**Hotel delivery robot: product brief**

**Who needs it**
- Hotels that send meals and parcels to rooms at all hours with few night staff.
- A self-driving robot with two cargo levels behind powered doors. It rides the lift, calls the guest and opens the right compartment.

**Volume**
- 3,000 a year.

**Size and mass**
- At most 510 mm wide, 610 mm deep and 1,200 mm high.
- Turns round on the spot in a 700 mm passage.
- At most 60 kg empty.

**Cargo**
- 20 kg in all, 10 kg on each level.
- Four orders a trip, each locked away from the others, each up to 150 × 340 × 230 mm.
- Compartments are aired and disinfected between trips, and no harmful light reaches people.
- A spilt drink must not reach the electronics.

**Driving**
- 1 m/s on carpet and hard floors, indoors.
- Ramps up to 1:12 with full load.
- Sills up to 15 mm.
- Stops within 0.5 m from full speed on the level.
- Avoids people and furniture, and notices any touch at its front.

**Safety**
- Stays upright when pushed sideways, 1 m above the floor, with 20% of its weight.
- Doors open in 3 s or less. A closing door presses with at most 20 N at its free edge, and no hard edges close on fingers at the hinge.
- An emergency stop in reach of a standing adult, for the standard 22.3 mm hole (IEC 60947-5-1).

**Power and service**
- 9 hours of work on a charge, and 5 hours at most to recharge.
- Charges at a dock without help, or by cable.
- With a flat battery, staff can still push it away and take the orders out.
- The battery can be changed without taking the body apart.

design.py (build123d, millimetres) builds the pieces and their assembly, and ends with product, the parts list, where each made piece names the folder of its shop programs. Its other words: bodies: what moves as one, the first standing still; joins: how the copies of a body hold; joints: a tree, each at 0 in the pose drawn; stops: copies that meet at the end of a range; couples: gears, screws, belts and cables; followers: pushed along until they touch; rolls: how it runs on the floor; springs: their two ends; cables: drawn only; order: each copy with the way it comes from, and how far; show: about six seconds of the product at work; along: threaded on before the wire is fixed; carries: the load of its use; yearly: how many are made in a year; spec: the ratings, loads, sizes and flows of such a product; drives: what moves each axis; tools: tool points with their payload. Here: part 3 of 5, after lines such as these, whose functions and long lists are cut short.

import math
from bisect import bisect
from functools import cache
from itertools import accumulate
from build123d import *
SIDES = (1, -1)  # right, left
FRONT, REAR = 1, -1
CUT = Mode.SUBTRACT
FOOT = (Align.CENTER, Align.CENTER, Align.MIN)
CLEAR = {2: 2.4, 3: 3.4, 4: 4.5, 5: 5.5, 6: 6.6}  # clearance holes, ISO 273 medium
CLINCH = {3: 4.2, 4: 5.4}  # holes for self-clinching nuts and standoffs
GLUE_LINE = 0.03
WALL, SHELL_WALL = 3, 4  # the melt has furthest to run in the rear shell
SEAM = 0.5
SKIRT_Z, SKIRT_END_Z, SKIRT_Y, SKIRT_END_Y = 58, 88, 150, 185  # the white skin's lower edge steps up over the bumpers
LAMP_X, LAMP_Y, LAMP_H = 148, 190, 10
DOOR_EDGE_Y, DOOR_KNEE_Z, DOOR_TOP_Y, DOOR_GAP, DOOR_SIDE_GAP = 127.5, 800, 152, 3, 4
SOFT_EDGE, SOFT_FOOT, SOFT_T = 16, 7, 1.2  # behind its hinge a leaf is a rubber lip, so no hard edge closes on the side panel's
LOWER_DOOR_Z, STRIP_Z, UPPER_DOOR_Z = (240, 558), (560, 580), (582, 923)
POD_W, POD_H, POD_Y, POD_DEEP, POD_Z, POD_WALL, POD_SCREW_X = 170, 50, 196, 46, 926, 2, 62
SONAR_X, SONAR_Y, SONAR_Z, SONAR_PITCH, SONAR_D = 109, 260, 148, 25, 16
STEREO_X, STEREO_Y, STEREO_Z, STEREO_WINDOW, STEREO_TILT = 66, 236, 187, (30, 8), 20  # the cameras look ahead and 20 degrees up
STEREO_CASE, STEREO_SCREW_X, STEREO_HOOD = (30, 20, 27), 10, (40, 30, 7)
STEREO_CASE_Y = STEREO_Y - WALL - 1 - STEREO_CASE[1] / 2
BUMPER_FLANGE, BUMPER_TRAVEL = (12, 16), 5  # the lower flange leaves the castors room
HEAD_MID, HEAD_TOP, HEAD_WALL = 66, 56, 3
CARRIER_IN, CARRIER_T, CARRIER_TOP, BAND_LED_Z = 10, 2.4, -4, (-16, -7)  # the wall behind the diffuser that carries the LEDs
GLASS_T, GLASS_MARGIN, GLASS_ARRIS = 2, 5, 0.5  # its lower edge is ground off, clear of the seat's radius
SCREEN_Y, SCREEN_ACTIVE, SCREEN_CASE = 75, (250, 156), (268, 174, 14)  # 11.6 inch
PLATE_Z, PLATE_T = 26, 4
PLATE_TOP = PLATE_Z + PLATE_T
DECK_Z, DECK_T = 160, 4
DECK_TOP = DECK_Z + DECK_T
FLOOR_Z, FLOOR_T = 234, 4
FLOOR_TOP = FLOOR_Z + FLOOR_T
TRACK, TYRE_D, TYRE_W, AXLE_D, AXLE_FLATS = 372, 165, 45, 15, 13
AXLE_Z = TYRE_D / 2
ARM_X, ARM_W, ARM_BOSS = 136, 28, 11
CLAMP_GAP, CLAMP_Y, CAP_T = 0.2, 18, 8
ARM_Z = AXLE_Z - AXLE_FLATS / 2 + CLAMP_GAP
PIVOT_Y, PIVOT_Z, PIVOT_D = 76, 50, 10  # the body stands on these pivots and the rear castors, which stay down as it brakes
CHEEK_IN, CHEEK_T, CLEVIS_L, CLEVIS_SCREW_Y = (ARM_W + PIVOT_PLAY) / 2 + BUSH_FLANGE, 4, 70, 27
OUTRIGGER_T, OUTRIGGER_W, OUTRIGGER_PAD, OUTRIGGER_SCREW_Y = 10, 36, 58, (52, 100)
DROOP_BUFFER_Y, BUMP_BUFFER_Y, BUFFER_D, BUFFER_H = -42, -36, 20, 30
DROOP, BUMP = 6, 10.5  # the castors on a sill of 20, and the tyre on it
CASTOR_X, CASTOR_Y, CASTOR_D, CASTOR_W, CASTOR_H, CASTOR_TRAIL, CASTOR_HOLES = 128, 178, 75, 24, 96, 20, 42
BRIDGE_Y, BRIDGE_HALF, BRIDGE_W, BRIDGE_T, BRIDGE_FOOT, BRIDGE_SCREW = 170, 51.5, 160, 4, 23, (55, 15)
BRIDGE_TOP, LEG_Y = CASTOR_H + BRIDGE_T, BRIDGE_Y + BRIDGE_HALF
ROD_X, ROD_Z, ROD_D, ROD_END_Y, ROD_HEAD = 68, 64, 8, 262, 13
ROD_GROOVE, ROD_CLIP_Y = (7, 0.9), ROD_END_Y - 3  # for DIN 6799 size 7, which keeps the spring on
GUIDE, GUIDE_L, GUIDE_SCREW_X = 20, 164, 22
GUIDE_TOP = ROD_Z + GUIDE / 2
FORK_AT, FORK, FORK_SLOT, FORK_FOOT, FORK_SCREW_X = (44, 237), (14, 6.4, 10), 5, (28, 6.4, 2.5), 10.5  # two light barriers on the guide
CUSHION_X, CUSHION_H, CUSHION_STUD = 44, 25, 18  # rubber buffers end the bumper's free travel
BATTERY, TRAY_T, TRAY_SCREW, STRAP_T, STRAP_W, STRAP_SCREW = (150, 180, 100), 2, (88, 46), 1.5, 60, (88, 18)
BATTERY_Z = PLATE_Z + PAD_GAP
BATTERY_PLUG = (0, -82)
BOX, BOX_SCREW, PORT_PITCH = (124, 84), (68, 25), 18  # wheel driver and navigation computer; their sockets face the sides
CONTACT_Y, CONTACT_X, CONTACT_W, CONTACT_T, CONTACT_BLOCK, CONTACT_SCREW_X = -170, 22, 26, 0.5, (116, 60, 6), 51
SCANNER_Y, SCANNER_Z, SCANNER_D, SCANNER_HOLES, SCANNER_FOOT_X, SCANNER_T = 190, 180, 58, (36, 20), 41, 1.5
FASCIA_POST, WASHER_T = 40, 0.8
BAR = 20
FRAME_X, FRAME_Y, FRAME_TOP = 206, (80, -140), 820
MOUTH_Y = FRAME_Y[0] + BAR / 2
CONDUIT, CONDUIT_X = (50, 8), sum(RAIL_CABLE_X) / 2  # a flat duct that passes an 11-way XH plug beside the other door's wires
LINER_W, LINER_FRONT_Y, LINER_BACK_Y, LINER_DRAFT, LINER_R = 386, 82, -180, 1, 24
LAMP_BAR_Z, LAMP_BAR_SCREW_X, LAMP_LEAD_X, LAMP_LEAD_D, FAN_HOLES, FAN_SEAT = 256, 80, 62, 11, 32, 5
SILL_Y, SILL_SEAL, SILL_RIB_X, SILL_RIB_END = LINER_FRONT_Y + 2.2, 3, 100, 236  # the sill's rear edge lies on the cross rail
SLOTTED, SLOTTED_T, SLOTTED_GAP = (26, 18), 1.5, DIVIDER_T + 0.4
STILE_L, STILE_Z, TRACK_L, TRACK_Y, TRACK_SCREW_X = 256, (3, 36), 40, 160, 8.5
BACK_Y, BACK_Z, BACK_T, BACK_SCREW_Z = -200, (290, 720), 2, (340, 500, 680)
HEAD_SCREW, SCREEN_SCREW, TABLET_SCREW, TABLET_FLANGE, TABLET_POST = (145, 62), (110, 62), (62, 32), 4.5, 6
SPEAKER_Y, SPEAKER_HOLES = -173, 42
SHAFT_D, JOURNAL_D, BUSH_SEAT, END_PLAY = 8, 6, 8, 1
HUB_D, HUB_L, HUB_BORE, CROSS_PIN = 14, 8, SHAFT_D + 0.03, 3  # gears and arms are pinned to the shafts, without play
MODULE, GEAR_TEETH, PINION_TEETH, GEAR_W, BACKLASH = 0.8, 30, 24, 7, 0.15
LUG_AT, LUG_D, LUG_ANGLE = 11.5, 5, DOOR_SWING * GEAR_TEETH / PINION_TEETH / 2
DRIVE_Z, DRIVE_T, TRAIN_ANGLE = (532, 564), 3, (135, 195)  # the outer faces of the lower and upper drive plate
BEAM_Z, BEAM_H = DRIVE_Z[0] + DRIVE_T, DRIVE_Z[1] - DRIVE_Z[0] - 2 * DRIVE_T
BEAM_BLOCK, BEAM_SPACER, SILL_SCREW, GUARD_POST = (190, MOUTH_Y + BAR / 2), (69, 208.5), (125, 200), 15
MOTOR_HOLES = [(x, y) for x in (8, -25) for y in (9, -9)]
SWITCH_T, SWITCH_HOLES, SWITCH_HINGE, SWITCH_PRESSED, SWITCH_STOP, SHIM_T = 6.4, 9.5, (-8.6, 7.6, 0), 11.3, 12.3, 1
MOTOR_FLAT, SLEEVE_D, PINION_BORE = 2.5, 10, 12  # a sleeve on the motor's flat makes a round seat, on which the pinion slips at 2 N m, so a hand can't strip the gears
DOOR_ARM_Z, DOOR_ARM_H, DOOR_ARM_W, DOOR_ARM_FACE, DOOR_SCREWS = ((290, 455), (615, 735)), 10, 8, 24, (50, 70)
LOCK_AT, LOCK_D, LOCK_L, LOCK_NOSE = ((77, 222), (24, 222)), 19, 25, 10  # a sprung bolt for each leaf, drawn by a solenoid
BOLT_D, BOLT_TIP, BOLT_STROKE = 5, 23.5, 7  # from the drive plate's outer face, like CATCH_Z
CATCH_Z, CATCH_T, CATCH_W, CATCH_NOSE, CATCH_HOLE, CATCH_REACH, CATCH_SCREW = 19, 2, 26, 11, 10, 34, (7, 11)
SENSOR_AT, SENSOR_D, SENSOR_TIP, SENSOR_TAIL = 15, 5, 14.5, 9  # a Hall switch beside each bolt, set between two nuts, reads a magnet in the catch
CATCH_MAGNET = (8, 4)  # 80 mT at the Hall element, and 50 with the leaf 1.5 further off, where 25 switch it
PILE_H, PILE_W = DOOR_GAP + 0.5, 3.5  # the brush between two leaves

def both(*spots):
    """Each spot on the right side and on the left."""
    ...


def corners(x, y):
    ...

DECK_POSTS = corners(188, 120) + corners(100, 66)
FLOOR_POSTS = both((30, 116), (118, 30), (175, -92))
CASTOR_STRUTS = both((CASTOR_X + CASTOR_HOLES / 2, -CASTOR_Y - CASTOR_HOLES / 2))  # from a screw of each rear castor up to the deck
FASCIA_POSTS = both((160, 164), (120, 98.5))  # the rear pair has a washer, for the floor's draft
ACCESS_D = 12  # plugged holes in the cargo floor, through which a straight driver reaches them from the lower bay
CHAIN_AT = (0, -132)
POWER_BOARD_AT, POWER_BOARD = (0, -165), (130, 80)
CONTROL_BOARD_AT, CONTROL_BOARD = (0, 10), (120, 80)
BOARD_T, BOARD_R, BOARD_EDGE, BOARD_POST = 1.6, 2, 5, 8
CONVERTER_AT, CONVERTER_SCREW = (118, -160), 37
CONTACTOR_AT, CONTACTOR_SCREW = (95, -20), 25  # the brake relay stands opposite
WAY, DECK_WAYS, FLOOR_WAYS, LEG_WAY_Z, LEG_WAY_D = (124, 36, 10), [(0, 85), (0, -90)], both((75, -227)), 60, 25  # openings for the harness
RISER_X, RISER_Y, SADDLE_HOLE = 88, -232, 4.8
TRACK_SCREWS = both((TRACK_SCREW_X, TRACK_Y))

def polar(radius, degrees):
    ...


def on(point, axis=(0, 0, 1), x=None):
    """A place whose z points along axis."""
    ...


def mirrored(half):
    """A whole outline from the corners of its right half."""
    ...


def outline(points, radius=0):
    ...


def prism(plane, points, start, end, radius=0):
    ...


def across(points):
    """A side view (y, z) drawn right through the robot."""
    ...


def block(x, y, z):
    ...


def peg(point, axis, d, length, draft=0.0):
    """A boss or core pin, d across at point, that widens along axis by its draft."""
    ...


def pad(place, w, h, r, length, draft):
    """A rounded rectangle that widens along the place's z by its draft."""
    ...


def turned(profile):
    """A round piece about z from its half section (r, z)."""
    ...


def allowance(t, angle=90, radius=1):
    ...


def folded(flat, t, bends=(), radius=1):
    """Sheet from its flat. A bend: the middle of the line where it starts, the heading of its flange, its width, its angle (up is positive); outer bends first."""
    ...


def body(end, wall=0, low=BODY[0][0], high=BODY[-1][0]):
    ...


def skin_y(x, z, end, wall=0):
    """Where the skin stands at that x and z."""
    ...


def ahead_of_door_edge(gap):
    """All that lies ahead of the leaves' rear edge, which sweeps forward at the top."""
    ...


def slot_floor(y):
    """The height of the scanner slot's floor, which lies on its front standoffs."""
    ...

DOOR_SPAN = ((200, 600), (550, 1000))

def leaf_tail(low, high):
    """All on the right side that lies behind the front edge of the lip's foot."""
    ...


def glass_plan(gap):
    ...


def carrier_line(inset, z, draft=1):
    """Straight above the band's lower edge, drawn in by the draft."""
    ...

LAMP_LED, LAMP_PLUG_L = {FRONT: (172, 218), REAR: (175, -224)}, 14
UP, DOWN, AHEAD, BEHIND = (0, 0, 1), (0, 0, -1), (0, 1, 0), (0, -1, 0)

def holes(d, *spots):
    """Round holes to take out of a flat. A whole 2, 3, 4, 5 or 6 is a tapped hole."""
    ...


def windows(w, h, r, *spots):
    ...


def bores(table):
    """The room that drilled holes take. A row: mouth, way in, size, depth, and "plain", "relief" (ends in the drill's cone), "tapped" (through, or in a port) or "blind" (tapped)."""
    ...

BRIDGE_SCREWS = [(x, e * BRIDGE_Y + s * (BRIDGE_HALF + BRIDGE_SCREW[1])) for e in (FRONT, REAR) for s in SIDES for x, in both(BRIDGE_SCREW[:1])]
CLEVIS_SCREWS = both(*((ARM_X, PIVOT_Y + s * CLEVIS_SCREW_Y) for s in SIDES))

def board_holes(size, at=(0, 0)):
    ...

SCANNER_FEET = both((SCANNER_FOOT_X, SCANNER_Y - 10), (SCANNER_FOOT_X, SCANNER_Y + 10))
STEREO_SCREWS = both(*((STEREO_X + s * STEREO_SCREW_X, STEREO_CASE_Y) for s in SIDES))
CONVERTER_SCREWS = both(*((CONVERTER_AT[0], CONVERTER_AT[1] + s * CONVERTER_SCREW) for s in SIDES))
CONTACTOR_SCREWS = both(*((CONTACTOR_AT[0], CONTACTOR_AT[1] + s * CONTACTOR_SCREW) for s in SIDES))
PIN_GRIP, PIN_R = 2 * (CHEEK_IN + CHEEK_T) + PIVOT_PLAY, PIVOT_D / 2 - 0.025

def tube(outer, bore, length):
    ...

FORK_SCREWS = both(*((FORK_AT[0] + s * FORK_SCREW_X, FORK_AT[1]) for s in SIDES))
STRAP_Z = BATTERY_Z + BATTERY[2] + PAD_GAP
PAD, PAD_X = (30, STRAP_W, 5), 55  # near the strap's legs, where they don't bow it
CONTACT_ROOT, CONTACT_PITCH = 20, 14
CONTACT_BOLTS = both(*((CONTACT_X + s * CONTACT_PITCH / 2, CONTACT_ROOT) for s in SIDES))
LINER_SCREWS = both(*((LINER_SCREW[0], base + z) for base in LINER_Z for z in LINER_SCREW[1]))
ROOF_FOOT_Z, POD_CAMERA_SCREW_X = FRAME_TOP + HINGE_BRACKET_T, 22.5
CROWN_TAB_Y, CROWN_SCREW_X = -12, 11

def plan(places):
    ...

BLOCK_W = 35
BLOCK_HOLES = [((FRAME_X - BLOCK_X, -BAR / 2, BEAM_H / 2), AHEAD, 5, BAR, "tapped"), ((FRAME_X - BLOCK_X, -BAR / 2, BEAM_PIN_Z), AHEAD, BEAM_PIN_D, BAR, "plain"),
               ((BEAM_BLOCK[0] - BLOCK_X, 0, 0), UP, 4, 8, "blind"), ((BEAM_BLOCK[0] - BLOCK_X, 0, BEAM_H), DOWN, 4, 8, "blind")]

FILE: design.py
def make_beam_block():
    with BuildPart() as piece:
        Box(BLOCK_W, BAR, BEAM_H, align=FOOT)
        add(bores(BLOCK_HOLES), mode=CUT)
    return piece.part


GUARD_T = 1


def gear_guard_blank():
    """It closes the drive beam from below and in front, up to behind the strip's edge."""
    back, front, wall = 136, 242, STRIP_Z[0] + 2 - (DRIVE_Z[0] - GUARD_POST)
    bends = [((0, back), -90, 330, 90), *(((s * 174.5, 219), 90 - s * 45, 58, 90) for s in SIDES), ((0, front), 90, 296, 90)]
    with BuildSketch() as flat:
        add(outline(mirrored([(193, back + 2), (193, 154), (210, 154), (205, 180), (195.5, 195.5), (151, front - 2)])))
        for (start, heading, width, _), length in zip(bends, (GUARD_POST - 0.5, wall, wall, wall)):
            with Locations(Location(start, heading) * Pos(length / 2 - 3, 0)):
                RectangleRounded(length + 6, width, 1)
        add(holes(CLEAR[4], *both(BEAM_SPACER)) + holes(BOLT_D + 1.5, *both(LOCK_AT[0])) + holes(CLINCH[3], *TRACK_SCREWS), mode=CUT)
    return flat.sketch, GUARD_T, bends


def make_gear_guard():
    return folded(*gear_guard_blank())


def door_catch_blank():
    """The bolt stands in its hole with 2.5 of play all round; the second hole takes the sensor's magnet."""
    start, (aside, high) = CATCH_REACH - 2 * CATCH_T, CATCH_SCREW
    screw = start + allowance(CATCH_T) + high - 2 * CATCH_T
    with BuildSketch() as flat:
        with BuildLine():
            half = [(0, CATCH_NOSE), (start - 6, CATCH_W / 2), (screw + 6, CATCH_W / 2)]
            Polyline(*half, *((x, -y) for x, y in reversed(half)))
            ThreePointArc((0, -CATCH_NOSE), (-CATCH_NOSE, 0), (0, CATCH_NOSE))
        make_face()
        fillet(flat.vertices().group_by(Axis.X)[-1], 3)
        add(holes(CATCH_HOLE, (0, 0)) + holes(CATCH_MAGNET[0] + 0.1, (SENSOR_AT, 0)) + holes(3.9, (screw, aside), (screw, -aside)), mode=CUT)
    return flat.sketch, CATCH_T, [((start, 0), 0, CATCH_W, 90)]


def make_door_catch():
    return folded(*door_catch_blank())


def switch_shim_blank():
    with BuildSketch() as flat:
        RectangleRounded(SWITCH_HOLES + 8, 8, 2)
        add(holes(CLEAR[2], *both((SWITCH_HOLES / 2, 0))), mode=CUT)
    return flat.sketch, SHIM_T


def make_switch_shim():
    return folded(*switch_shim_blank())


def gear_outline(teeth):
    """Involute teeth of 20 degrees, one of them along +x; each flank is an arc through three points of the involute."""
    pitch = MODULE * teeth / 2
    base, tip, root = pitch * math.cos(math.radians(20)), pitch + MODULE, pitch - 1.25 * MODULE
    rolled = lambda r: math.degrees(math.tan(a := math.acos(base / r)) - a)
    half = lambda r: 90 / teeth - math.degrees(BACKLASH / 4 / pitch) + rolled(pitch) - rolled(r)
    with BuildSketch() as wheel:
        with BuildLine():
            for k in range(teeth):
                a = 360 * k / teeth
                for s in SIDES:
                    Line(polar(root, a + s * (half(base) + 0.5)), polar(base, a + s * half(base)))
                    ThreePointArc(*(polar(r, a + s * half(r)) for r in (base, pitch, tip)))
                Line(polar(tip, a - half(tip)), polar(tip, a + half(tip)))
                Line(polar(root, a + half(base) + 0.5), polar(root, a + 360 / teeth - half(base) - 0.5))
        make_face()
    return wheel.sketch


GEAR_HOLES = [((0, -HUB_D / 2, GEAR_W + HUB_L / 2), AHEAD, CROSS_PIN, HUB_D, "plain")]


def door_gear_blank():
    return gear_outline(GEAR_TEETH), holes(HUB_BORE, (0, 0))[0], GEAR_W


def idler_gear_blank():
    return gear_outline(GEAR_TEETH), holes(JOURNAL_D + 0.1, (0, 0))[0], GEAR_W + 0.8


def door_pinion_blank():
    with BuildSketch() as pinion:
        add(gear_outline(PINION_TEETH))
        with Locations((LUG_AT / 2, 0)):
            SlotCenterToCenter(LUG_AT, LUG_D)  # the lug that works both limit switches
    return pinion.sketch, holes(PINION_BORE, (0, 0))[0], GEAR_W


def clutch_sleeve_blank():
    with BuildSketch() as bore:
        Circle(JOURNAL_D / 2 + GLUE_LINE)
        with Locations((MOTOR_FLAT + GLUE_LINE, 0)):
            Rectangle(JOURNAL_D, JOURNAL_D, align=(Align.MIN, Align.CENTER), mode=CUT)
    return holes(SLEEVE_D, (0, 0))[0], bore.sketch, GEAR_W


def gear(teeth, bore, width):
    with BuildPart() as wheel:
        extrude(teeth, amount=width, dir=UP)
        extrude(bore, amount=width, dir=UP, mode=CUT)
    return wheel.part


def make_door_gear():
    with BuildPart() as wheel:
        add([gear(*door_gear_blank()), Pos(0, 0, GEAR_W) * tube(HUB_D, HUB_BORE, HUB_L)])
        add(bores(GEAR_HOLES), mode=CUT)
    return wheel.part


def make_idler_gear():
    return gear(*idler_gear_blank())


def make_clutch_sleeve():
    return gear(*clutch_sleeve_blank())


def make_door_pinion():
    return gear(*door_pinion_blank())


JOURNAL_R, SHAFT_R, SHAFT_TIP = JOURNAL_D / 2 - 0.02, SHAFT_D / 2, 5
# From the drive plate's outer face: the shoulder that is flush with the gear, and the one at the far bush
SHAFT_SHOULDERS = ((1 + END_PLAY, DRIVE_Z[0] - FLOOR_TOP - 1), (1, FRAME_TOP - 1 - END_PLAY - DRIVE_Z[1]))
SHAFT_PINS = [[SHAFT_SHOULDERS[level][0] + GEAR_W + HUB_L / 2, *(abs(z - DRIVE_Z[level]) for z in DOOR_ARM_Z[level])] for level in (0, 1)]
SHAFT_HOLES = [[((0, -SHAFT_R, z), AHEAD, CROSS_PIN, SHAFT_D, "plain") for z in pins] for pins in SHAFT_PINS]


def door_shaft(level):
    near, far = SHAFT_SHOULDERS[level]
    with BuildPart() as shaft:
        add(turned([(0, -DRIVE_T), (JOURNAL_R - 0.5, -DRIVE_T), (JOURNAL_R, 0.5 - DRIVE_T), (JOURNAL_R, near), (SHAFT_R - 0.3, near), (SHAFT_R, near + 0.3),
                    (SHAFT_R, far - 0.3), (SHAFT_R - 0.3, far), (JOURNAL_R, far), (JOURNAL_R, far + SHAFT_TIP - 0.5), (JOURNAL_R - 0.5, far + SHAFT_TIP), (0, far + SHAFT_TIP)]))
        add(bores(SHAFT_HOLES[level]), mode=CUT)
    return shaft.part


def make_lower_door_shaft():
    return door_shaft(0)


def make_upper_door_shaft():
    return door_shaft(1)


DOOR_ARM_HOLES = [((0, 0, DOOR_ARM_H), DOWN, HUB_BORE, DOOR_ARM_H, "plain"), ((-HUB_D / 2, 0, DOOR_ARM_H / 2), (1, 0, 0), CROSS_PIN, HUB_D, "plain"),
                  *(((DOOR_ARM_FACE, y, DOOR_ARM_H / 2), (-1, 0, 0), 3.9, DOOR_ARM_W, "plain") for y in DOOR_SCREWS)]


def door_arm_blank():
    back, end = DOOR_ARM_FACE - DOOR_ARM_W, DOOR_SCREWS[1] + 7
    with BuildSketch() as flat:
        add(outline([(1.5, -2.5), (DOOR_ARM_FACE, 32), (DOOR_ARM_FACE, end), (back, end), (back, 34.5), (-5, 2)], 2))
        Circle(HUB_D / 2)
    return flat.sketch, DOOR_ARM_H

def make_door_arm():
    with BuildPart() as arm:
        add(folded(*door_arm_blank()))
        add(bores(DOOR_ARM_HOLES), mode=CUT)
    return arm.part


# ---------------------------------------------------------------- Standard parts

HEADS = {"ISO7380": {3: (5.7, 1.65, 2), 4: (7.6, 2.2, 2.5), 5: (9.5, 2.75, 3), 6: (10.5, 3.3, 4), 8: (14, 4.4, 5)}, "ISO4762": {2: (3.8, 2, 1.5), 6: (10, 6, 5)},
         "FLANGED": {4: (9.4, 2.2, 2.5)}, "ISO10642": {3: (6.72, 1.86, 2), 5: (11.2, 3.1, 3)}, "TAPPING": {2.9: (5.5, 2.4, 0), 3.5: (6.6, 2.9, 0)}}  # across, high, key


def screw(name):
    kind, size = name.split()
    d, length = map(float, size.lstrip("M").split("x"))
    head, high, key = HEADS[kind][d]
    r, rim = d / 2, head / 2
    top = {"ISO7380": [(r, 0), (rim, 0), (rim, 0.15 * high), (0.9 * rim, 0.4 * high), (0.42 * rim, high), (0, high)],
           "ISO4762": [(r, 0), (rim, 0), (rim, 0.9 * high), (0.9 * rim, high), (0, high)],
           "FLANGED": [(r, 0), (rim, 0), (rim, 0.36 * high), (0.76 * rim, 0.4 * high), (0.36 * rim, high), (0, high)],
           "ISO10642": [(r, -high), (rim, 0), (0, 0)],
           "TAPPING": [(r, 0), (rim, 0), (rim, 0.58 * high), (0.66 * rim, high), (0, high)]}[kind]
    tip = [(0.1 * d, -length), (r, 0.8 * d - length)] if kind == "TAPPING" else [(0.78 * r, -length), (r, 0.12 * d - length)]
    with BuildPart() as piece:
        add(turned([(0, -length), *tip, *top]))
        with BuildSketch(Plane.XY.offset(top[-1][1])):
            if key:
                RegularPolygon(key / 2, 6, major_radius=False)
            else:
                Rectangle(d, 0.25 * d)
                Rectangle(0.25 * d, d)
        extrude(amount=-0.58 * high, mode=CUT)
    return piece.part


def hexagon(flats, high, bore):
    with BuildPart() as nut:
        with BuildSketch():
            RegularPolygon(flats / 2, 6, major_radius=False)
            Circle(bore / 2, mode=CUT)
        extrude(amount=high)
    return nut.part


def make_lock_nut_m5():
    with BuildPart() as nut:
        add([hexagon(8, 4.7, 5), turned([(2.5, 4.7), (3.75, 4.7), (3.2, 6.2), (2.5, 6.2)])])
    return nut.part


def clinch_nut(m, across, high):
    return turned([(m / 2, -0.9), (CLINCH[m] / 2, -0.9), (CLINCH[m] / 2, 0), (across / 2, 0), (across / 2, high), (m / 2, high)])


STUD_L = {3: 6, 4: 8, 6: 6}


def standoff(m, length):
    """Male below z = 0, female above."""
    with BuildPart() as piece:
        add(hexagon({3: 5.5, 4: 7}[m], length, m))
        add(peg((0, 0, -STUD_L[m]), UP, m, STUD_L[m] + length - min(length - 2, 10)))
    return piece.part


def bush(bore, length, flange):
    # Drawn as it sits in its H7 seat; it is sold 0.1 larger
    return turned([(bore / 2, 1), (flange / 2, 1), (flange / 2, 0), (bore / 2 + 1, 0), (bore / 2 + 1, 1.5 - length), (bore / 2 + 0.8, 1 - length), (bore / 2, 1 - length)])


def e_clip(groove, t):
    with BuildPart() as clip:
        add(tube(2 * groove, groove, t))
        add(prism(Plane.XY, [(0, 0.4 * groove), (groove + 1, 0.45 * groove), (groove + 1, -0.45 * groove), (0, -0.4 * groove)], -1, 2), mode=CUT)
    return clip.part


def make_idler_screw():
    with BuildPart() as piece:
        add(turned([(0, -9.5), (2, -9.5), (2.5, -9), (2.5, 0), (2.99, 0), (2.99, 8), (5, 8), (5, 12), (4.5, 12.5), (0, 12.5)]))
        with BuildSketch(Plane.XY.offset(12.5)):
            RegularPolygon(1.5, 6, major_radius=False)
        extrude(amount=-2.5, mode=CUT)
    return piece.part


def magnet(d, high):
    return turned([(0, 0), (d / 2, 0), (d / 2, high), (0, high)])


def buffer_rubber(high):
    return turned([(0, 2), (BUFFER_D / 2, 2), (BUFFER_D / 2, high), (0, high)])


def buffer_stud(length):
    return turned([(0, -length), (3, -length), (3, 0), (BUFFER_D / 2, 0), (BUFFER_D / 2, 2), (0, 2)])


def make_corner_led():
    with BuildPart() as led:
        add(turned([(0, 0), (2.9, 0), (2.9, 1), (2.5, 1), (2.5, 6.1), (0, 6.1)]))
        with Locations((0, 0, 6.1)):
            Sphere(2.5, 0, 90, align=FOOT)
        add([block((x - 0.25, x + 0.25), (-0.25, 0.25), (-4, 0)) for x in (-1.27, 1.27)])
    return led.part


def make_edge_guard():
    """U-section strip, as it lies round an opening in 4 mm plate."""
    ring = lambda grow: windows(WAY[0] + 2 * grow, WAY[1] + 2 * grow, WAY[2] + grow, (0, 0))[0]
    with BuildPart() as strip:
        extrude(Pos(0, 0, -1) * ring(3), amount=DECK_T + 2)
        extrude(ring(-1), amount=10, both=True, mode=CUT)
        extrude(ring(4) - ring(0), amount=DECK_T, mode=CUT)
    return strip.part


def make_grommet():
    r = LEG_WAY_D / 2
    return turned([(r - 2.5, -1.5), (r + 2.5, -1.5), (r + 2.5, 0), (r, 0), (r, BRIDGE_T), (r + 2.5, BRIDGE_T), (r + 2.5, BRIDGE_T + 1.5), (r - 2.5, BRIDGE_T + 1.5)])


def make_floor_plug():
    r = ACCESS_D / 2
    return turned([(0, FLOOR_T), (r - 2, FLOOR_T), (r - 2, -1.5), (r, -1.5), (r + 0.8, 0), (r, 0), (r, FLOOR_T), (r + 1.5, FLOOR_T), (r + 1, FLOOR_T + 1.2), (0, FLOOR_T + 1.2)])


CONDUIT_Y = (FRAME_Y[1] - BAR / 2 - 2, MOUTH_Y)


def make_conduit():
    # Trough and lid as one piece
    with BuildPart() as duct:
        with BuildSketch():
            RectangleRounded(*CONDUIT, 1)
            Rectangle(CONDUIT[0] - 1.6, CONDUIT[1] - 1.6, mode=CUT)
        extrude(amount=CONDUIT_Y[1] - CONDUIT_Y[0])
    return duct.part


def make_sill_seal():
    with BuildPart() as strip:
        Box(LINER_W, SILL_SEAL, SILL_SEAL, align=(Align.CENTER, Align.MAX, Align.MIN))
    return strip.part


def pile_seal(level):
    """As it lies along the right leaf's meeting edge; the left leaf bends its tips."""
    low, high = (LOWER_DOOR_Z, (UPPER_DOOR_Z[0], POD_Z - POD_H / 2 - DOOR_GAP))[level]
    heights = [low + (high - low) * k / 8 for k in range(9)]
    face, back = ([(skin_y(0, z, FRONT, inset), z) for z in heights] for inset in (SEAM, SEAM + PILE_W))
    with BuildPart() as strip:
        with BuildSketch(Plane.YZ.offset(DOOR_GAP / 2)):
            with BuildLine():
                Spline(*face)
                Spline(*back)
                Line(face[0], back[0])
                Line(face[-1], back[-1])
            make_face()
        extrude(amount=PILE_H, dir=(-1, 0, 0))
    return strip.part


@cache
def finger_guard(level):
    """As it lies along the right leaf's hinge edge: the foot in the leaf's rebate, the lip flush with the skin."""
    skin = lambda depth: body(FRONT, depth, *DOOR_SPAN[level])
    with BuildPart() as lip:
        add(leaf_tail(*(LOWER_DOOR_Z, UPPER_DOOR_Z)[level]) & ahead_of_door_edge(0))
        add(skin(0), mode=Mode.INTERSECT)
        add(skin(WALL), mode=CUT)
        add(skin(SOFT_T).cut(ahead_of_door_edge(SOFT_T - SOFT_EDGE)), mode=CUT)
        add(ahead_of_door_edge(GLUE_LINE - SOFT_EDGE).cut(skin(WALL - SOFT_T + GLUE_LINE)), mode=CUT)
    return lip.part


def make_wire_saddle():
    """It stands on z = 0, and its loop holds three cables side by side."""
    reach, r = BACK_Y - RISER_Y, SADDLE_HOLE / 2
    with BuildPart() as saddle:
        add(turned([(0, -BACK_T - 4), (r - 0.8, -BACK_T - 4), (r + 0.4, -BACK_T), (r - 0.05, -BACK_T), (r - 0.05, 0), (6, 0), (6, 1.5), (2.5, 3), (2.5, reach - 3), (0, reach - 3)]))
        add(block((-0.7, 0.7), (-4, 4), (-BACK_T - 4, 0)), mode=CUT)
        with Locations((0, 0, reach)):
            Box(25, 6, 7.4)
            Box(21, 6, 4.2, mode=CUT)
    return saddle.part


def make_tolerance_ring():
    """Its waves stand into the pinion's bore."""
    with BuildPart() as ring:
        add(tube(SLEEVE_D + 0.5, SLEEVE_D - 0.08, GEAR_W))
        with PolarLocations(PINION_BORE / 2 - 0.46, 16):
            Cylinder(0.5, GEAR_W, align=FOOT)
    return ring.part


def make_chain_lug():
    with BuildPart() as lug:
        add(tube(8, 4.3, 0.8))
        add(block((-2, 2), (3, 14), (0, 0.8)))
    return lug.part


# ---------------------------------------------------------------- Bought units

AXLE_END = TRACK / 2 - (ARM_X - ARM_W / 2 - 3)
HUB_BEARING_Z = (-22, 11)


def make_hub_stator():
    """Axle, wound core and encoder; z points outboard from the middle of the tyre."""
    with BuildPart() as stator:
        add(turned([(0, 19.5), (7.5, 19.5), (7.5, 11), (10, 11), (10, 2), (36, 2), (36, 9), (54, 9), (54, -11), (36, -11), (36, -3), (25, -3), (25, -9), (10, -9),
                    (10, -13), (7.5, -13), (7.5, -AXLE_END), (3.5, -AXLE_END), (3.5, 8 - AXLE_END), (0, 8 - AXLE_END)]))
        with PolarLocations(49, 27):
            Box(14, 3, 30, mode=CUT)
        add([block((-9, 9), (s * AXLE_FLATS / 2, s * 9), (-AXLE_END, ARM_X + ARM_W / 2 - TRACK / 2)) for s in SIDES], mode=CUT)
    return stator.part


def make_hub_bearing():
    # Both rings and the balls as one piece
    return turned([(7.5, 0), (10, 0), (10, 0.5), (13.5, 0.5), (13.5, 0), (15.97, 0), (15.97, 9), (13.5, 9), (13.5, 8.5), (10, 8.5), (10, 9), (7.5, 9)])


def make_hub_rotor():
    return turned([(0, 23), (22, 23), (30, 20), (65, 20), (65, -20), (30, -20), (22, -24), (8, -24), (8, -22.1), (16, -22.1), (16, -14), (20, -14), (24, -17), (58, -17),
                   (58, -11), (54.6, -11), (54.6, 9), (58, 9), (58, 17), (24, 17), (20, 12), (16, 12), (16, 20.1), (0, 20.1)])


def make_tyre():
    r, w = TYRE_D / 2, TYRE_W / 2
    with BuildPart() as tyre:
        with BuildSketch(Plane.XZ):
            add(outline([(65, -20), (68, -w), (r, -w), (r, w), (68, w), (65, 20)]))
            add(windows(4, 2.5, 0.5, (r, 7), (r, -7)), mode=CUT)
        revolve(axis=Axis.Z)
        fillet([e for e in tyre.edges().filter_by(GeomType.CIRCLE) if e.radius > r - 0.1 and abs(e.center().Z) > w - 0.1], 7)
        with Locations((0, 0, 17), (0, 0, -17)), PolarLocations(r, 30):
            Box(4, 2.5, 14, mode=CUT)  # tread
    return tyre.part


CASTOR_AXLE = (0, -CASTOR_TRAIL, CASTOR_D / 2 - CASTOR_H)


def make_castor_plate():
    with BuildPart() as plate:
        with BuildSketch():
            RectangleRounded(55, 55, 6)
            add(holes(CLEAR[5], *corners(CASTOR_HOLES / 2, CASTOR_HOLES / 2)), mode=CUT)
        extrude(amount=-2.5)
        add(turned([(0, -2), (19, -2), (19, -7), (5, -7), (5, -14.1), (10, -14.1), (10, -17), (0, -17)]))  # upper race and king pin
    return plate.part


def make_castor_fork():
    _, y, z = CASTOR_AXLE
    with BuildPart() as fork:
        add(turned([(5.05, -7.05), (20, -7.05), (20, -14.05), (5.05, -14.05)]))
        add([prism(Plane.YZ, [(12, -10), (-13, -10), (y - 9, z + 4), (y - 5, z - 8), (y + 7, z - 7)], s * (CASTOR_W / 2 + 0.3), s * (CASTOR_W / 2 + 2.8), 2) for s in SIDES])
        add(peg((-CASTOR_W / 2 - 4, y, z), (1, 0, 0), 8, CASTOR_W + 8))
    return fork.part


def make_castor_wheel():
    r, w = CASTOR_D / 2, CASTOR_W / 2
    half = [(4.05, w), (9, w), (11, 6), (21, 6), (23, w), (r, w)]
    with BuildPart() as wheel:
        add(turned([*half, *((x, -z) for x, z in reversed(half))]))
        fillet([e for e in wheel.edges().filter_by(GeomType.CIRCLE) if e.radius > r - 0.1], 6)
    return wheel.part


def case(size, sockets=(), flange=None, screws=(), d=4.5, tapped=(), fins=0):
    """A boxed unit that stands on z = 0: its sockets (x, y, z spans), a flange (length, width, thickness) with holes, M3 holes underneath, cooling grooves on top."""
    with BuildPart() as unit:
        Box(*size, align=FOOT)
        fillet(unit.edges().filter_by(Axis.Z), min(3, min(size[:2]) / 4))
        if fins:
            with Locations((0, 0, size[2])), GridLocations(size[0] / (fins + 1), 0, fins, 1):
                Box(3, size[1], 10, mode=CUT)
        if flange:
            Box(*flange, align=FOOT)
        for spans in sockets:
            add(block(*spans))
        if screws or tapped:
            add([*(peg((x, y, 0), UP, d, size[2]) for x, y in screws), *(peg((x, y, 0), UP, 3, 6) for x, y in tapped)], mode=CUT)
    return unit.part


def make_battery():
    x, y = BATTERY_PLUG
    return case(BATTERY, [((x - 12, x + 12), (y - 6, y + 6), (BATTERY[2], BATTERY[2] + 8))])


PORT_X, DRIVER_PORT_Z, COMPUTER_PORT_Z = BOX[0] / 2 + 1, BRIDGE_TOP + 16, BRIDGE_TOP + 31
PORT_Y = [PORT_PITCH * (k - 1.5) for k in range(4)]


def ports_of_box(z):
    return [((s * BOX[0] / 2, s * PORT_X), (y - 8, y + 8), (z - 6, z + 6)) for s in SIDES for y in PORT_Y]


def make_wheel_driver():
    return case((*BOX, 30), ports_of_box(DRIVER_PORT_Z - BRIDGE_TOP), (146, 70, 2), corners(*BOX_SCREW), CLEAR[3], fins=11)


def make_navigation_computer():
    return case((*BOX, 40), ports_of_box(COMPUTER_PORT_Z - BRIDGE_TOP), (146, 70, 2), corners(*BOX_SCREW), CLEAR[3], fins=13)


def make_converter():
    return case((60, 60, 26), [((s * 30, s * 36), (-20, 20), (6, 18)) for s in SIDES], (40, 86, 2), [(0, s * CONVERTER_SCREW) for s in SIDES], fins=7)


def make_contactor():
    return case((36, 36, 32), [((-14, 14), (-10, 10), (32, 40))], (20, 62, 2), [(0, s * CONTACTOR_SCREW) for s in SIDES])


SCANNER_TAPS = corners(SCANNER_HOLES[0] / 2, SCANNER_HOLES[1] / 2)


def make_scanner_base():
    with BuildPart() as base:
        add(turned([(0, 0), (SCANNER_D / 2, 0), (SCANNER_D / 2, 31), (SCANNER_D / 2 - 3, 34), (0, 34)]))
        add([peg((x, y, 0), UP, 3, 6) for x, y in SCANNER_TAPS], mode=CUT)
    return base.part


def make_scanner_window():
    return turned([(0, 34), (23, 34), (21.5, 50), (20, 51.5), (0, 51.5)])


def make_stereo_camera():
    """It stands under the hood in its scoop; its nose fills the window, and the nose's face leans back."""
    z, tip = STEREO_Z - DECK_TOP, STEREO_Y - STEREO_CASE_Y
    with BuildPart() as camera:
        add(pad(on((0, 0, z), AHEAD), STEREO_WINDOW[0] - 0.6, STEREO_WINDOW[1] - 0.6, 3.5, tip, 0))
        split(bisect_by=Plane((0, tip - 1.5, z), z_dir=(0, *polar(1, STEREO_TILT))), keep=Keep.BOTTOM)
        add(case(STEREO_CASE, tapped=both((STEREO_SCREW_X, 0))))
    return camera.part


def make_sonar():
    with BuildPart() as sensor:
        add(block((-23, 23), (-10, 10), (-14, -12)))
        add(block((-5, 5), (-3, 3), (-19, -14)))
        add([Pos(x, 0, 0) * turned([(0, -12), (8, -12), (8, 0), (7, 0), (7, -1), (0, -1)]) for x, in both((SONAR_PITCH / 2,))])
    return sensor.part


def make_depth_camera():
    with BuildPart() as camera:
        add(case((90, 26, 26), tapped=both((POD_CAMERA_SCREW_X, 0))))
        add(across([(14, 12), (14, 27), (-8, 27)]), mode=CUT)  # its lenses look down at the floor ahead
    return camera.part


def make_ceiling_camera():
    with BuildPart() as camera:
        add(case((32, 32, 14), tapped=both((CROWN_SCREW_X, 0))))
        Cylinder(8, 31, align=FOOT)
    return camera.part


def make_display():
    return case(SCREEN_CASE, [((-SCREEN_ACTIVE[0] / 2, SCREEN_ACTIVE[0] / 2), (-SCREEN_ACTIVE[1] / 2, SCREEN_ACTIVE[1] / 2), (SCREEN_CASE[2], SCREEN_CASE[2] + GLASS_T))], tapped=corners(*SCREEN_SCREW))


def make_screen_glass():
    with BuildPart() as glass:
        extrude(glass_plan(0), amount=GLASS_T, dir=UP)
        chamfer(glass.faces().sort_by(Axis.Z)[0].edges(), GLASS_ARRIS)
        with Locations((0, SCREEN_Y, HEAD_TOP)):
            Box(*SCREEN_ACTIVE, 10, mode=CUT)
    return glass.part


def make_screen_computer():
    return case((112, 80, 18), flange=(134, 76, TABLET_FLANGE), screws=corners(*TABLET_SCREW), d=CLEAR[3], fins=9)


def make_band_leds():
    """Stuck by its back to the carrier, it shines outward at the diffuser."""
    sections = []
    for z in BAND_LED_Z:
        back, face = ([carrier_line(CARRIER_IN - t, z).trim(*span) for span in ((0.1, 0.35), (0.35, 0.65), (0.65, 0.9))] for t in (GLUE_LINE, 2))
        sections.append(Wire([*back, Edge.make_line(back[-1] @ 1, face[-1] @ 1), *face[::-1], Edge.make_line(face[0] @ 0, back[0] @ 0)]))
    with BuildPart() as strip:
        add(Solid.make_loft(sections, ruled=True))
    return strip.part


def make_speaker():
    """The flange's front is z = 0."""
    with BuildPart() as speaker:
        with BuildSketch():
            RectangleRounded(52, 52, 5)
            add(holes(CLEAR[3], *corners(SPEAKER_HOLES / 2, SPEAKER_HOLES / 2)), mode=CUT)
        extrude(amount=-1)
        add(turned([(0, -1), (24, -1), (15, -19), (20, -19), (20, -33), (0, -33)]))
        add(turned([(0, 0), (22, 0), (8, -9), (0, -6)]), mode=CUT)
    return speaker.part


def make_fan_frame():
    with BuildPart() as frame:
        with BuildSketch():
            RectangleRounded(40, 40, 4)
            add(holes(3.5, *corners(FAN_HOLES / 2, FAN_HOLES / 2)) + holes(37.4, (0, 0)), mode=CUT)
        extrude(amount=10)
        add(turned([(0, 0), (10.5, 0), (10.5, 2), (1.5, 2), (1.5, 8.6), (3, 8.6), (3, 9.4), (0, 9.4)]))
        with PolarLocations(14.5, 3):
            Box(10, 2, 2, align=FOOT)
    return frame.part


def make_fan_rotor():
    with BuildPart() as rotor:
        add(Pos(0, 0, 2.1) * tube(21, 3.1, 6.4))
        with Locations((0, 0, 5.4)), PolarLocations(13.5, 7):
            Box(8, 8, 0.8, rotation=(35, 0, 0))
    return rotor.part


def make_uv_lamp():
    return case((190, 16, 10), screws=both((LAMP_BAR_SCREW_X, 0)), d=CLEAR[3])


def make_door_motor():
    """The 46 x 32 worm gear motor: its face is z = 0, the motor lies at -x."""
    with BuildPart() as motor:
        add(block((-31.5, 14.5), (-16, 16), (-25, 0)))
        fillet(motor.edges().filter_by(Axis.Z), 3)
        add([peg((0, 0, 0), UP, 10, 0.8), peg((-31.5, 0, -12.5), (-1, 0, 0), 24.4, 31), peg((-62.5, 0, -12.5), (-1, 0, 0), 9.8, 2.4),
             *(block((-70.5, -62.5), (s * 7.8, s * 8.3), (-13.9, -11.1)) for s in SIDES)])
        add([peg((0, 0, -25), UP, 6.1, 26), *(peg((x, y, 0), DOWN, 3, 5) for x, y in MOTOR_HOLES)], mode=CUT)
    return motor.part


def make_door_motor_shaft():
    with BuildPart() as shaft:
        add(turned([(0, -25), (3, -25), (3, 13.6), (2.6, 14), (0, 14)]))
        add(block((MOTOR_FLAT, 4), (-4, 4), (3, 15)), mode=CUT)
    return shaft.part


def make_lock_solenoid():
    """Its shoulder is z = 0."""
    bore = BOLT_D / 2 + 0.05
    return turned([(0, -LOCK_L), (LOCK_D / 2, -LOCK_L), (LOCK_D / 2, 0), (LOCK_NOSE / 2, 0), (LOCK_NOSE / 2, 14), (bore, 14), (bore, -10 - BOLT_STROKE), (0, -10 - BOLT_STROKE)])


def make_lock_bolt():
    """The solenoid's own plunger stands in the catch."""
    r, tip = BOLT_D / 2, DRIVE_T + BOLT_TIP
    return turned([(0, -10), (r, -10), (r, tip - 1), (r - 1, tip), (0, tip)])


def make_release_knob():
    """The threaded end of a release cable, which bears at z = 0."""
    # Ferrule and knob as one piece
    return turned([(0, -10), (2.5, -10), (2.5, 0), (5, 0), (5, 3), (2.5, 3), (2.5, 13), (7, 16), (7, 19), (6, 20), (0, 20)])


def make_door_sensor():
    """Threaded from end to end; the plate's inner face is z = 0."""
    r, tip = SENSOR_D / 2, DRIVE_T + SENSOR_TIP
    return turned([(0, -SENSOR_TAIL), (r, -SENSOR_TAIL), (r, tip), (0, tip)])


def make_lamp_plug():
    """In the LED's frame, on its legs."""
    with BuildPart() as plug:
        add(block((-2.5, 2.5), (-1.3, 1.3), (-LAMP_PLUG_L, 0)))
        add([block((x - 0.25, x + 0.25), (-0.25, 0.25), (-5, 0)) for x in (-1.27, 1.27)], mode=CUT)
    return plug.part


def make_switch_case():
    """A 20 x 10 microswitch about its middle plane; its terminals point to -y."""
    with BuildPart() as switch:
        add([block((-9.9, 9.9), (-2.9, 7.3), (-SWITCH_T / 2, SWITCH_T / 2)), *(block((x - 0.25, x + 0.25), (-9.3, -2.9), (-1.6, 1.6)) for x in (-8, 0.8, 8))])
        add([peg(Vector(SWITCH_HINGE) - (0, 0, 1.9), UP, 1.3, 3.8), *(peg((s * SWITCH_HOLES / 2, 0, -4), UP, 2.35, 8) for s in SIDES)], mode=CUT)
    return switch.part


def make_switch_lever():
    """About its hinge, at rest."""
    with BuildPart() as lever:
        Cylinder(0.6, 3.6)
        add(Rot(0, 0, 12.5) * block((0, 16), (-0.15, 0.15), (-1.8, 1.8)))
    return lever.part


def make_bumper_sensor():
    """A slotted light barrier; the beam crosses 3 under its top."""
    with BuildPart() as fork:
        add(case(FORK, flange=FORK_FOOT, screws=both((FORK_SCREW_X, 0)), d=CLEAR[3]))
        with Locations((0, 0, FORK_FOOT[2])):
            Box(FORK_SLOT, *FORK[1:], align=FOOT, mode=CUT)
    return fork.part


def make_stop_body():
    return turned([(0, -13), (11, -13), (11, 0), (14.75, 0), (14.75, 10), (13.7, 11), (9.15, 11), (9.15, 5), (0, 5)])


def make_stop_head():
    with BuildPart() as head:
        add(turned([(0, 10), (9, 10), (9, 20), (15, 20), (15, 39), (0, 39)]))
        fillet(head.edges().group_by(Axis.Z)[-1], 8)
    return head.part


def make_stop_contacts():
    with BuildPart() as contacts:
        add([block((-14.75, 14.75), (-14.75, 14.75), (-19, -13)), *(block((s * 0.15, s * 9.85), (-19, 19), (-47, -19)) for s in SIDES)])
    return contacts.part


def make_main_switch():
    with BuildPart() as switch:
        add(turned([(0, -17), (10, -17), (10, 0), (11.5, 0), (11, 2.5), (8, 2.5), (8, 6), (0, 6)]))
        add(across([(-9, 3), (9, 6.1), (-9, 6.1)]), mode=CUT)  # the rocker, switched on
        add([prism(Plane.XZ, [(s * 9, -WALL), (s * 10.7, -WALL), (s * 9.5, -10), (s * 9, -10)], -2, 2) for s in SIDES])  # snap catches
        add([block((-2.4, 2.4), (s * 3.1, s * 3.9), (-25, -17)) for s in SIDES])
    return switch.part


PUSH_SWITCH = (24, 28)  # its body: across, long


def make_brake_release_switch():
    """The panel's face is z = 0; the paddle passes the hole."""
    r, back = PUSH_SWITCH[0] / 2, -WALL - PUSH_SWITCH[1]
    with BuildPart() as switch:
        add(turned([(0, back), (r, back), (r, -WALL), (8, -WALL), (8, 5), (7, 5), (7, 7), (0, 7)]))
        add(pad(Pos(0, 0, 7), 4, 13, 1.5, 10, -2))
    return switch.part


def make_charging_socket():
    return turned([(0, -18), (4, -18), (4, -13), (8, -13), (8, 0), (9.5, 0), (9.5, 2), (8, 2), (8, 7), (6.5, 7), (6.5, -3), (0, -3)])


# ---------------------------------------------------------------- Where each copy stands, and the order in which it goes in

PLACES, BODIES, JOINS, JOINTS = {}, {"chassis": []}, [], []
DRIVES, COUPLES, FOLLOWERS, STOPS, SPRINGS, WHEELS = [], [], [], [], [], []
HAND, LEVEL, END = {1: "right", -1: "left"}, ("lower", "upper"), {FRONT: "front", REAR: "rear"}
FLIP = Rot(180, 0, 0)


def put(piece, *places, body="chassis"):
    """Adds copies of a piece, and gives their names."""
    known = PLACES.setdefault(piece, [])
    names = [f"{piece}-{len(known) + k + 1}" for k in range(len(places))]
    known.extend(places)
    BODIES.setdefault(body, []).extend(names)
    return names


def axis_of(place):
    return [round(v, 5) for v in Plane(place).z_dir]


def step(copies, way=None, travel=60):
    return [{"put": copies, "from": list(way), "travel": travel} if way else {"put": copies}]


def group(name, steps, way, travel):
    return [{"group": name, "steps": steps}, *step(["@" + name], way, travel)]


def fit(piece, places, body="chassis", travel=35):
    """Screws, bushes and the like, each of which goes in along its own axis."""
    ways = {}
    for name, place in zip(put(piece, *places, body=body), places):
        ways.setdefault(tuple(axis_of(place)), []).append(name)
    return [s for way, names in ways.items() for s in step(names, way, travel)]


def at(spots, z, axis=UP):
    return [on((x, y, z), axis) for x, y in spots]


def join(steps, host, how):
    JOINS.extend([name, host[0], how] for s in steps for name in s["put"])
    return steps


def bolted(screw_name, places, grip, travel=35):
    """Screws with a nylon-insert nut on the far side."""
    return fit(screw_name, places, travel=travel) + fit("Lock nut M5", [p * Pos(0, 0, -grip) * FLIP for p in places], travel=11)


def pressed_in(piece, places, host):
    return join(fit(piece, places, travel=8), host, "press")


def limiters(places, host, m=4, body="chassis"):
    """A sleeve in the moulding under each of these screw heads."""
    return join(fit(f"Limiter M{m}", places, body, 8), host, "press")


def joint(name, kind, parent, place, **more):
    JOINTS.append({"name": name, "type": kind, "on": parent, "moves": name, "at": list(place.position), "axis": axis_of(place), **more})


def microswitch(name, place, pressed, by):
    """A switch whose sprung lever follows the copy that works it."""
    turn = SWITCH_PRESSED * pressed
    unit = put("Switch case", place) + put("Switch lever", place * Location(SWITCH_HINGE, (0, 0, -turn)), body=name)
    joint(name, "hinge", "chassis", place * Pos(SWITCH_HINGE) * FLIP, range=[-turn, SWITCH_STOP - turn])
    FOLLOWERS.append({"joint": name, "between": [unit[1], by[0]], "toward": -1})
    return unit


def castor(side, end, carrier):
    """A swivel castor under that body: its step, and the places of its four screws."""
    name, top = f"{END[end]} {HAND[side]} castor", Pos(side * CASTOR_X, end * CASTOR_Y, CASTOR_H)
    axle = top * on(CASTOR_AXLE, (-1, 0, 0))
    unit = put("Castor plate", top, body=carrier) + put("Castor fork", top, body=name) + put("Castor wheel", axle, body=name + " wheel")
    joint(name, "hinge", carrier, top)
    joint(name + " wheel", "hinge", name, axle)
    WHEELS.append([name + " wheel", unit[2]])
    return step(unit, DOWN, 90), [top * Pos(x, y, -2.5) * FLIP for x, y in corners(CASTOR_HOLES / 2, CASTOR_HOLES / 2)]


def bridge(end, bumper):
    """A bridge with the bumper's rods, or its posts and the rear castors, and the unit that it carries."""
    way, inward = (0, end, 0), (0, -end, 0)
    steps = step(put("Bumper bridge" if end == FRONT else "Castor bridge", Location((0, end * BRIDGE_Y, CASTOR_H), (0, 0, 90 - end * 90))))
    rods = [on((x, end * (LEG_Y - BRIDGE_T), ROD_Z), way) for x, in both((ROD_X,))]
    if end == FRONT:
        guide = put("Bumper guide", Pos(0, LEG_Y + GUIDE / 2, ROD_Z))
        steps += step(guide, way) + fit("Screw M3x25", [on((x, LEG_Y + GUIDE, ROD_Z), way) for x, in both((GUIDE_SCREW_X,))])
        steps += fit("Bumper sensor", at(both(FORK_AT), GUIDE_TOP)) + fit("Screw M3x8", at(FORK_SCREWS, GUIDE_TOP + FORK_FOOT[2]))
        for x, in both((CUSHION_X,)):
            place = on((x, LEG_Y + GUIDE, ROD_Z), way)
            cushion = put("Bumper buffer stud", place) + put("Bumper buffer rubber", place)
            steps += step(cushion, way)
        moving = put("Bumper rod", *rods, body="bumper")
        STOPS.extend([{"joint": "bumper", "at": 0, "between": [moving[0], steps[0]["put"][0]]}, {"joint": "bumper", "at": BUMPER_TRAVEL, "between": bumper + cushion[1:]}])
        springs = put("Bumper spring", *(rod * Pos(0, 0, BRIDGE_T + GUIDE) for rod in rods))
        SPRINGS.extend({"copy": name, "from": ["chassis", [x, LEG_Y + GUIDE, ROD_Z]], "to": ["bumper", [x, ROD_CLIP_Y, ROD_Z]]} for name, (x,) in zip(springs, both((ROD_X,))))
        steps += step(moving, inward, 50) + step(springs, way) + step(put("Rod clip", *(on((x, ROD_CLIP_Y, ROD_Z), way, DOWN) for x, in both((ROD_X,))), body="bumper"), UP)
    else:
        for side in SIDES:
            fitted, heads = castor(side, end, "chassis")
            strut = heads.pop(next(k for k, spot in enumerate(plan(heads)) if spot in CASTOR_STRUTS))
            steps += fitted + bolted("Screw M5x16", heads, 2.5 + BRIDGE_T, 20) + fit("Castor strut", at(plan([strut]), BRIDGE_TOP)) + fit("Screw M5x16", [strut], travel=20)
        steps += fit("Bumper post", [rod * Pos(0, 0, BRIDGE_T) for rod in rods]) + fit("Screw M8x16", [rod * FLIP for rod in rods])
        steps += step(put("Grommet", on((0, BRIDGE_HALF - BRIDGE_Y - BRIDGE_T, LEG_WAY_Z), inward)), inward)
    top = Pos(0, end * BRIDGE_Y, BRIDGE_TOP)
    steps += step(put("Navigation computer" if end == FRONT else "Wheel driver", top), UP) + fit("Screw M3x6", [top * Pos(x, y, 2) for x, y in corners(*BOX_SCREW)])
    return group(f"{END[end]} bridge", steps, UP, 160)


def wheel_module(side):
    arm, wheel, out = f"{HAND[side]} suspension", f"{HAND[side]} wheel", (side, 0, 0)
    x, hub = side * ARM_X, on((side * TRACK / 2, 0, AXLE_Z), (side, 0, 0))
    lever = put("Swing arm", Pos(x, 0, ARM_Z), body=arm)
    stator, rotor, tyre = put("Hub stator", hub, body=arm), put("Hub rotor", hub, body=wheel), put("Tyre", hub, body=wheel)
    steps = step(lever) + join(fit("Arm bush", [on((x + s * ARM_W / 2, PIVOT_Y, PIVOT_Z), (s, 0, 0)) for s in SIDES], arm), lever, "press")
    steps += step(stator + rotor + tyre + put("Hub bearing", *(hub * Pos(0, 0, z) for z in HUB_BEARING_Z), body=arm), DOWN, 120)
    steps += step(put("Axle cap", Pos(x, 0, ARM_Z - CLAMP_GAP - CAP_T), body=arm), DOWN) + fit("Cap screw M6x20", at([(x, CLAMP_Y), (x, -CLAMP_Y)], ARM_Z - CLAMP_GAP - CAP_T, DOWN), arm)
    pin = on((x - side * (CHEEK_IN + CHEEK_T), PIVOT_Y, PIVOT_Z), out, DOWN)
    joint(arm, "hinge", "chassis", on((x, PIVOT_Y, PIVOT_Z), (-1, 0, 0)), range=[-DROOP, BUMP])  # the floor sets its angle, under tyre and castor
    joint(wheel, "hinge", arm, on(hub.position, (-1, 0, 0)))
    steps += step(put("Outrigger", Location((x, 0, CASTOR_H + (side < 0) * OUTRIGGER_T), (0, 90 - side * 90, 0)), body=arm), UP)
    steps += fit("Cap screw M6x20", at([(x, y) for y in OUTRIGGER_SCREW_Y], CASTOR_H + OUTRIGGER_T), arm)
    fitted, heads = castor(side, FRONT, arm)
    steps += fitted + fit("Screw M5x12", heads, arm, 20)
    DRIVES.append({"joint": wheel, "by": stator + rotor, "rated": 5, "peak": 13, "speed": 700, "brake": False})
    WHEELS.append([wheel, *tyre])
    return (group(f"{HAND[side]} wheel module", steps, UP, 180) + step(put("Pivot pin", pin), (-side, 0, 0), 45)
            + step(put("E-clip", pin * Pos(0, 0, PIN_GRIP + 0.05)), UP))


def buffers(y, z, way, angle):
    steps = []
    for k, (side, place) in enumerate(zip(SIDES, at(both((ARM_X, y)), z, way))):
        unit = put("Buffer stud", place) + put("Buffer rubber", place)
        STOPS.append({"joint": f"{HAND[side]} suspension", "at": angle, "between": [f"Swing arm-{k + 1}", unit[1]]})
        steps += step(unit, way)
    return steps


def board(piece, size, place):
    posts = [place * Pos(x, y, 0) for x, y in board_holes(size)]
    return (fit("Standoff M3x8", posts) + step(put(piece, place * Pos(0, 0, BOARD_POST)), axis_of(place))
            + fit("Screw M3x6", [p * Pos(0, 0, BOARD_POST + BOARD_T) for p in posts]))

def base(bumper):
    block_top = PLATE_TOP + CONTACT_BLOCK[2]
    bolts = [(x, CONTACT_Y + y) for x, y in CONTACT_BOLTS]
    steps = step(put("Bottom plate", Pos(0, 0, PLATE_Z)))
    steps += group("charging contacts", step(put("Contact block", Pos(0, CONTACT_Y, PLATE_TOP)))
                   + step(put("Charging contact", *at(both((CONTACT_X, CONTACT_Y + CONTACT_ROOT)), PLATE_TOP - CONTACT_T)), DOWN)
                   + fit("Screw M3x12", at(bolts, PLATE_TOP - CONTACT_T, DOWN)) + fit("Nut M3", at(bolts, block_top)), UP, 40)
    steps += fit("Screw M4x10", at(both((CONTACT_SCREW_X, CONTACT_Y)), block_top))
    steps += step(put("Chain lug", Pos(*CHAIN_AT, PLATE_Z - 0.8)), DOWN, 15) + fit("Screw M4x6", at([CHAIN_AT], PLATE_Z - 0.8, DOWN))
    *screws, nuts = bolted("Screw M5x16", at(BRIDGE_SCREWS, PLATE_Z, DOWN), PLATE_T + BRIDGE_T)
    steps += bridge(FRONT, bumper) + bridge(REAR, bumper) + screws
    steps += [nuts | {"put": nuts["put"][2:]}, {"put": nuts["put"][:2], "path": [[0, 0, nuts["travel"]], [0, 70, 0]]}]  # the first two go in under the bumper's guide
    steps += fit("Pivot clevis", at(both((ARM_X, PIVOT_Y)), PLATE_TOP), travel=120)
    steps += bolted("Screw M5x16", at(CLEVIS_SCREWS, PLATE_Z, DOWN), PLATE_T + CHEEK_T) + buffers(DROOP_BUFFER_Y, PLATE_TOP, UP, -DROOP) + wheel_module(1) + wheel_module(-1)
    steps += step(put("Battery strap", Pos(0, 0, STRAP_Z)), UP, 150) + fit("Screw M4x6", at(corners(*STRAP_SCREW), PLATE_TOP + STRAP_T))
    return steps + step(put("Deck post", *at(DECK_POSTS, PLATE_TOP)), UP, 150) + fit("Screw M6x16", at(DECK_POSTS, PLATE_Z, DOWN))


def battery():
    """It goes in from below, on its tray."""
    tray, pack = put("Battery tray", Pos(0, 0, PLATE_Z - TRAY_T)), put("Battery", Pos(0, 0, BATTERY_Z))
    under, over = (fit("Battery pad", at(both((PAD_X, 0)), z)) for z in (PLATE_Z, BATTERY_Z + BATTERY[2]))
    steps = step(tray) + join(under, tray, "glue") + step(pack, UP) + join(over, pack, "glue")  # the foam is self-adhesive
    return group("battery", steps, DOWN, 140) + fit("Screw M4x6", at(corners(*TRAY_SCREW), PLATE_Z - TRAY_T, DOWN))


def deck():
    scanner = Pos(0, SCANNER_Y, SCANNER_Z)
    steps = step(put("Deck", Pos(0, 0, DECK_Z))) + fit("Edge guard", at(DECK_WAYS, DECK_Z))
    steps += buffers(BUMP_BUFFER_Y, DECK_Z, DOWN, BUMP)
    steps += group("scanner", step(put("Scanner bracket", scanner * Pos(0, 0, -SCANNER_T))) + step(put("Scanner base", scanner) + put("Scanner window", scanner), UP)
                   + fit("Screw M3x6", [scanner * Pos(x, y, -SCANNER_T) * FLIP for x, y in SCANNER_TAPS]), UP, 60) + fit("Screw M3x6", at(SCANNER_FEET, DECK_TOP + SCANNER_T))
    steps += fit("Stereo camera", at(both((STEREO_X, STEREO_CASE_Y)), DECK_TOP)) + fit("Screw M3x8", at(STEREO_SCREWS, DECK_Z, DOWN))
    steps += board("Power board", POWER_BOARD, Pos(*POWER_BOARD_AT, DECK_TOP)) + board("Control board", CONTROL_BOARD, Pos(*CONTROL_BOARD_AT, DECK_TOP))
    for piece, spot in zip(("Converter 24 V", "Converter 12 V", "Contactor", "Brake relay"), both(CONVERTER_AT, CONTACTOR_AT)):
        steps += fit(piece, at([spot], DECK_TOP))
    steps += fit("Screw M4x6", at(CONVERTER_SCREWS + CONTACTOR_SCREWS, DECK_TOP + 2))
    steps += fit("Washer M4", at(FASCIA_POSTS[2:], DECK_TOP))
    steps += fit("Standoff M4x40", at(FASCIA_POSTS[:2], DECK_TOP) + at(FASCIA_POSTS[2:], DECK_TOP + WASHER_T))
    steps += fit("Floor post", at(FLOOR_POSTS, DECK_TOP)) + fit("Screw M5x16", at(FLOOR_POSTS, DECK_Z, DOWN))
    return group("deck", steps, UP, 120) + fit("Screw M6x16", at(DECK_POSTS, DECK_TOP)) + fit("Screw M5x16", at(CASTOR_STRUTS, DECK_TOP))


def corner_lamps(end, shell):
    steps = []
    for side, place in zip(SIDES, (Pos(0, 0, SKIRT_END_Z), Location((0, 0, SKIRT_END_Z + LAMP_H), (0, 180, 0)))):
        guide = put(f"{END[end].title()} lamp guide", place)
        x, y = LAMP_LED[end]
        seat = on((side * x, y, SKIRT_END_Z + LAMP_H + 1), DOWN)
        led = put("Corner LED", seat)
        steps += join(step(guide, DOWN, 30), shell, "glue") + join(step(led, UP, 10), guide, "glue") + join(step(put("Lamp plug", seat), UP, 6), led, "press")
    return steps


def fascia():
    shell = put("Fascia", Location())
    steps = step(shell) + corner_lamps(FRONT, shell)
    for x, in both((SONAR_X,)):
        face = on((x, SONAR_Y, SONAR_Z), AHEAD)
        sleeves, sensor = step(put("Sonar sleeve", *(face * Pos(u, 0, -5) for u, in both((SONAR_PITCH / 2,)))), AHEAD, 20), put("Sonar", face)
        steps += join(join(sleeves, shell, "press"), sensor, "press") + step(sensor, BEHIND, 30)
    heads = [Pos(x, y, slot_floor(y)) for x, y in FASCIA_POSTS]
    steps = group("fascia", steps + limiters(heads, shell), AHEAD, 320)
    return steps + fit("Flanged screw M4x10", [p * Pos(0, 0, 0.02) for p in heads], travel=60) + fit("Floor plug", at(FASCIA_POSTS, FLOOR_Z))


def divider_track(z, way, sheet=None, t=0):
    """On a face at that height, with its legs that way; thin sheet gets clinch nuts."""
    nuts = pressed_in("Clinch nut M3", at(TRACK_SCREWS, z + t), sheet) if sheet else []
    track = put("Divider track", on((0, TRACK_Y + way[2] * TRACK_L / 2, z), (0, -way[2], 0)))
    return nuts + step(track, way, 20) + fit("Screw M3x6", at(TRACK_SCREWS, z + way[2] * SLOTTED_T, way))
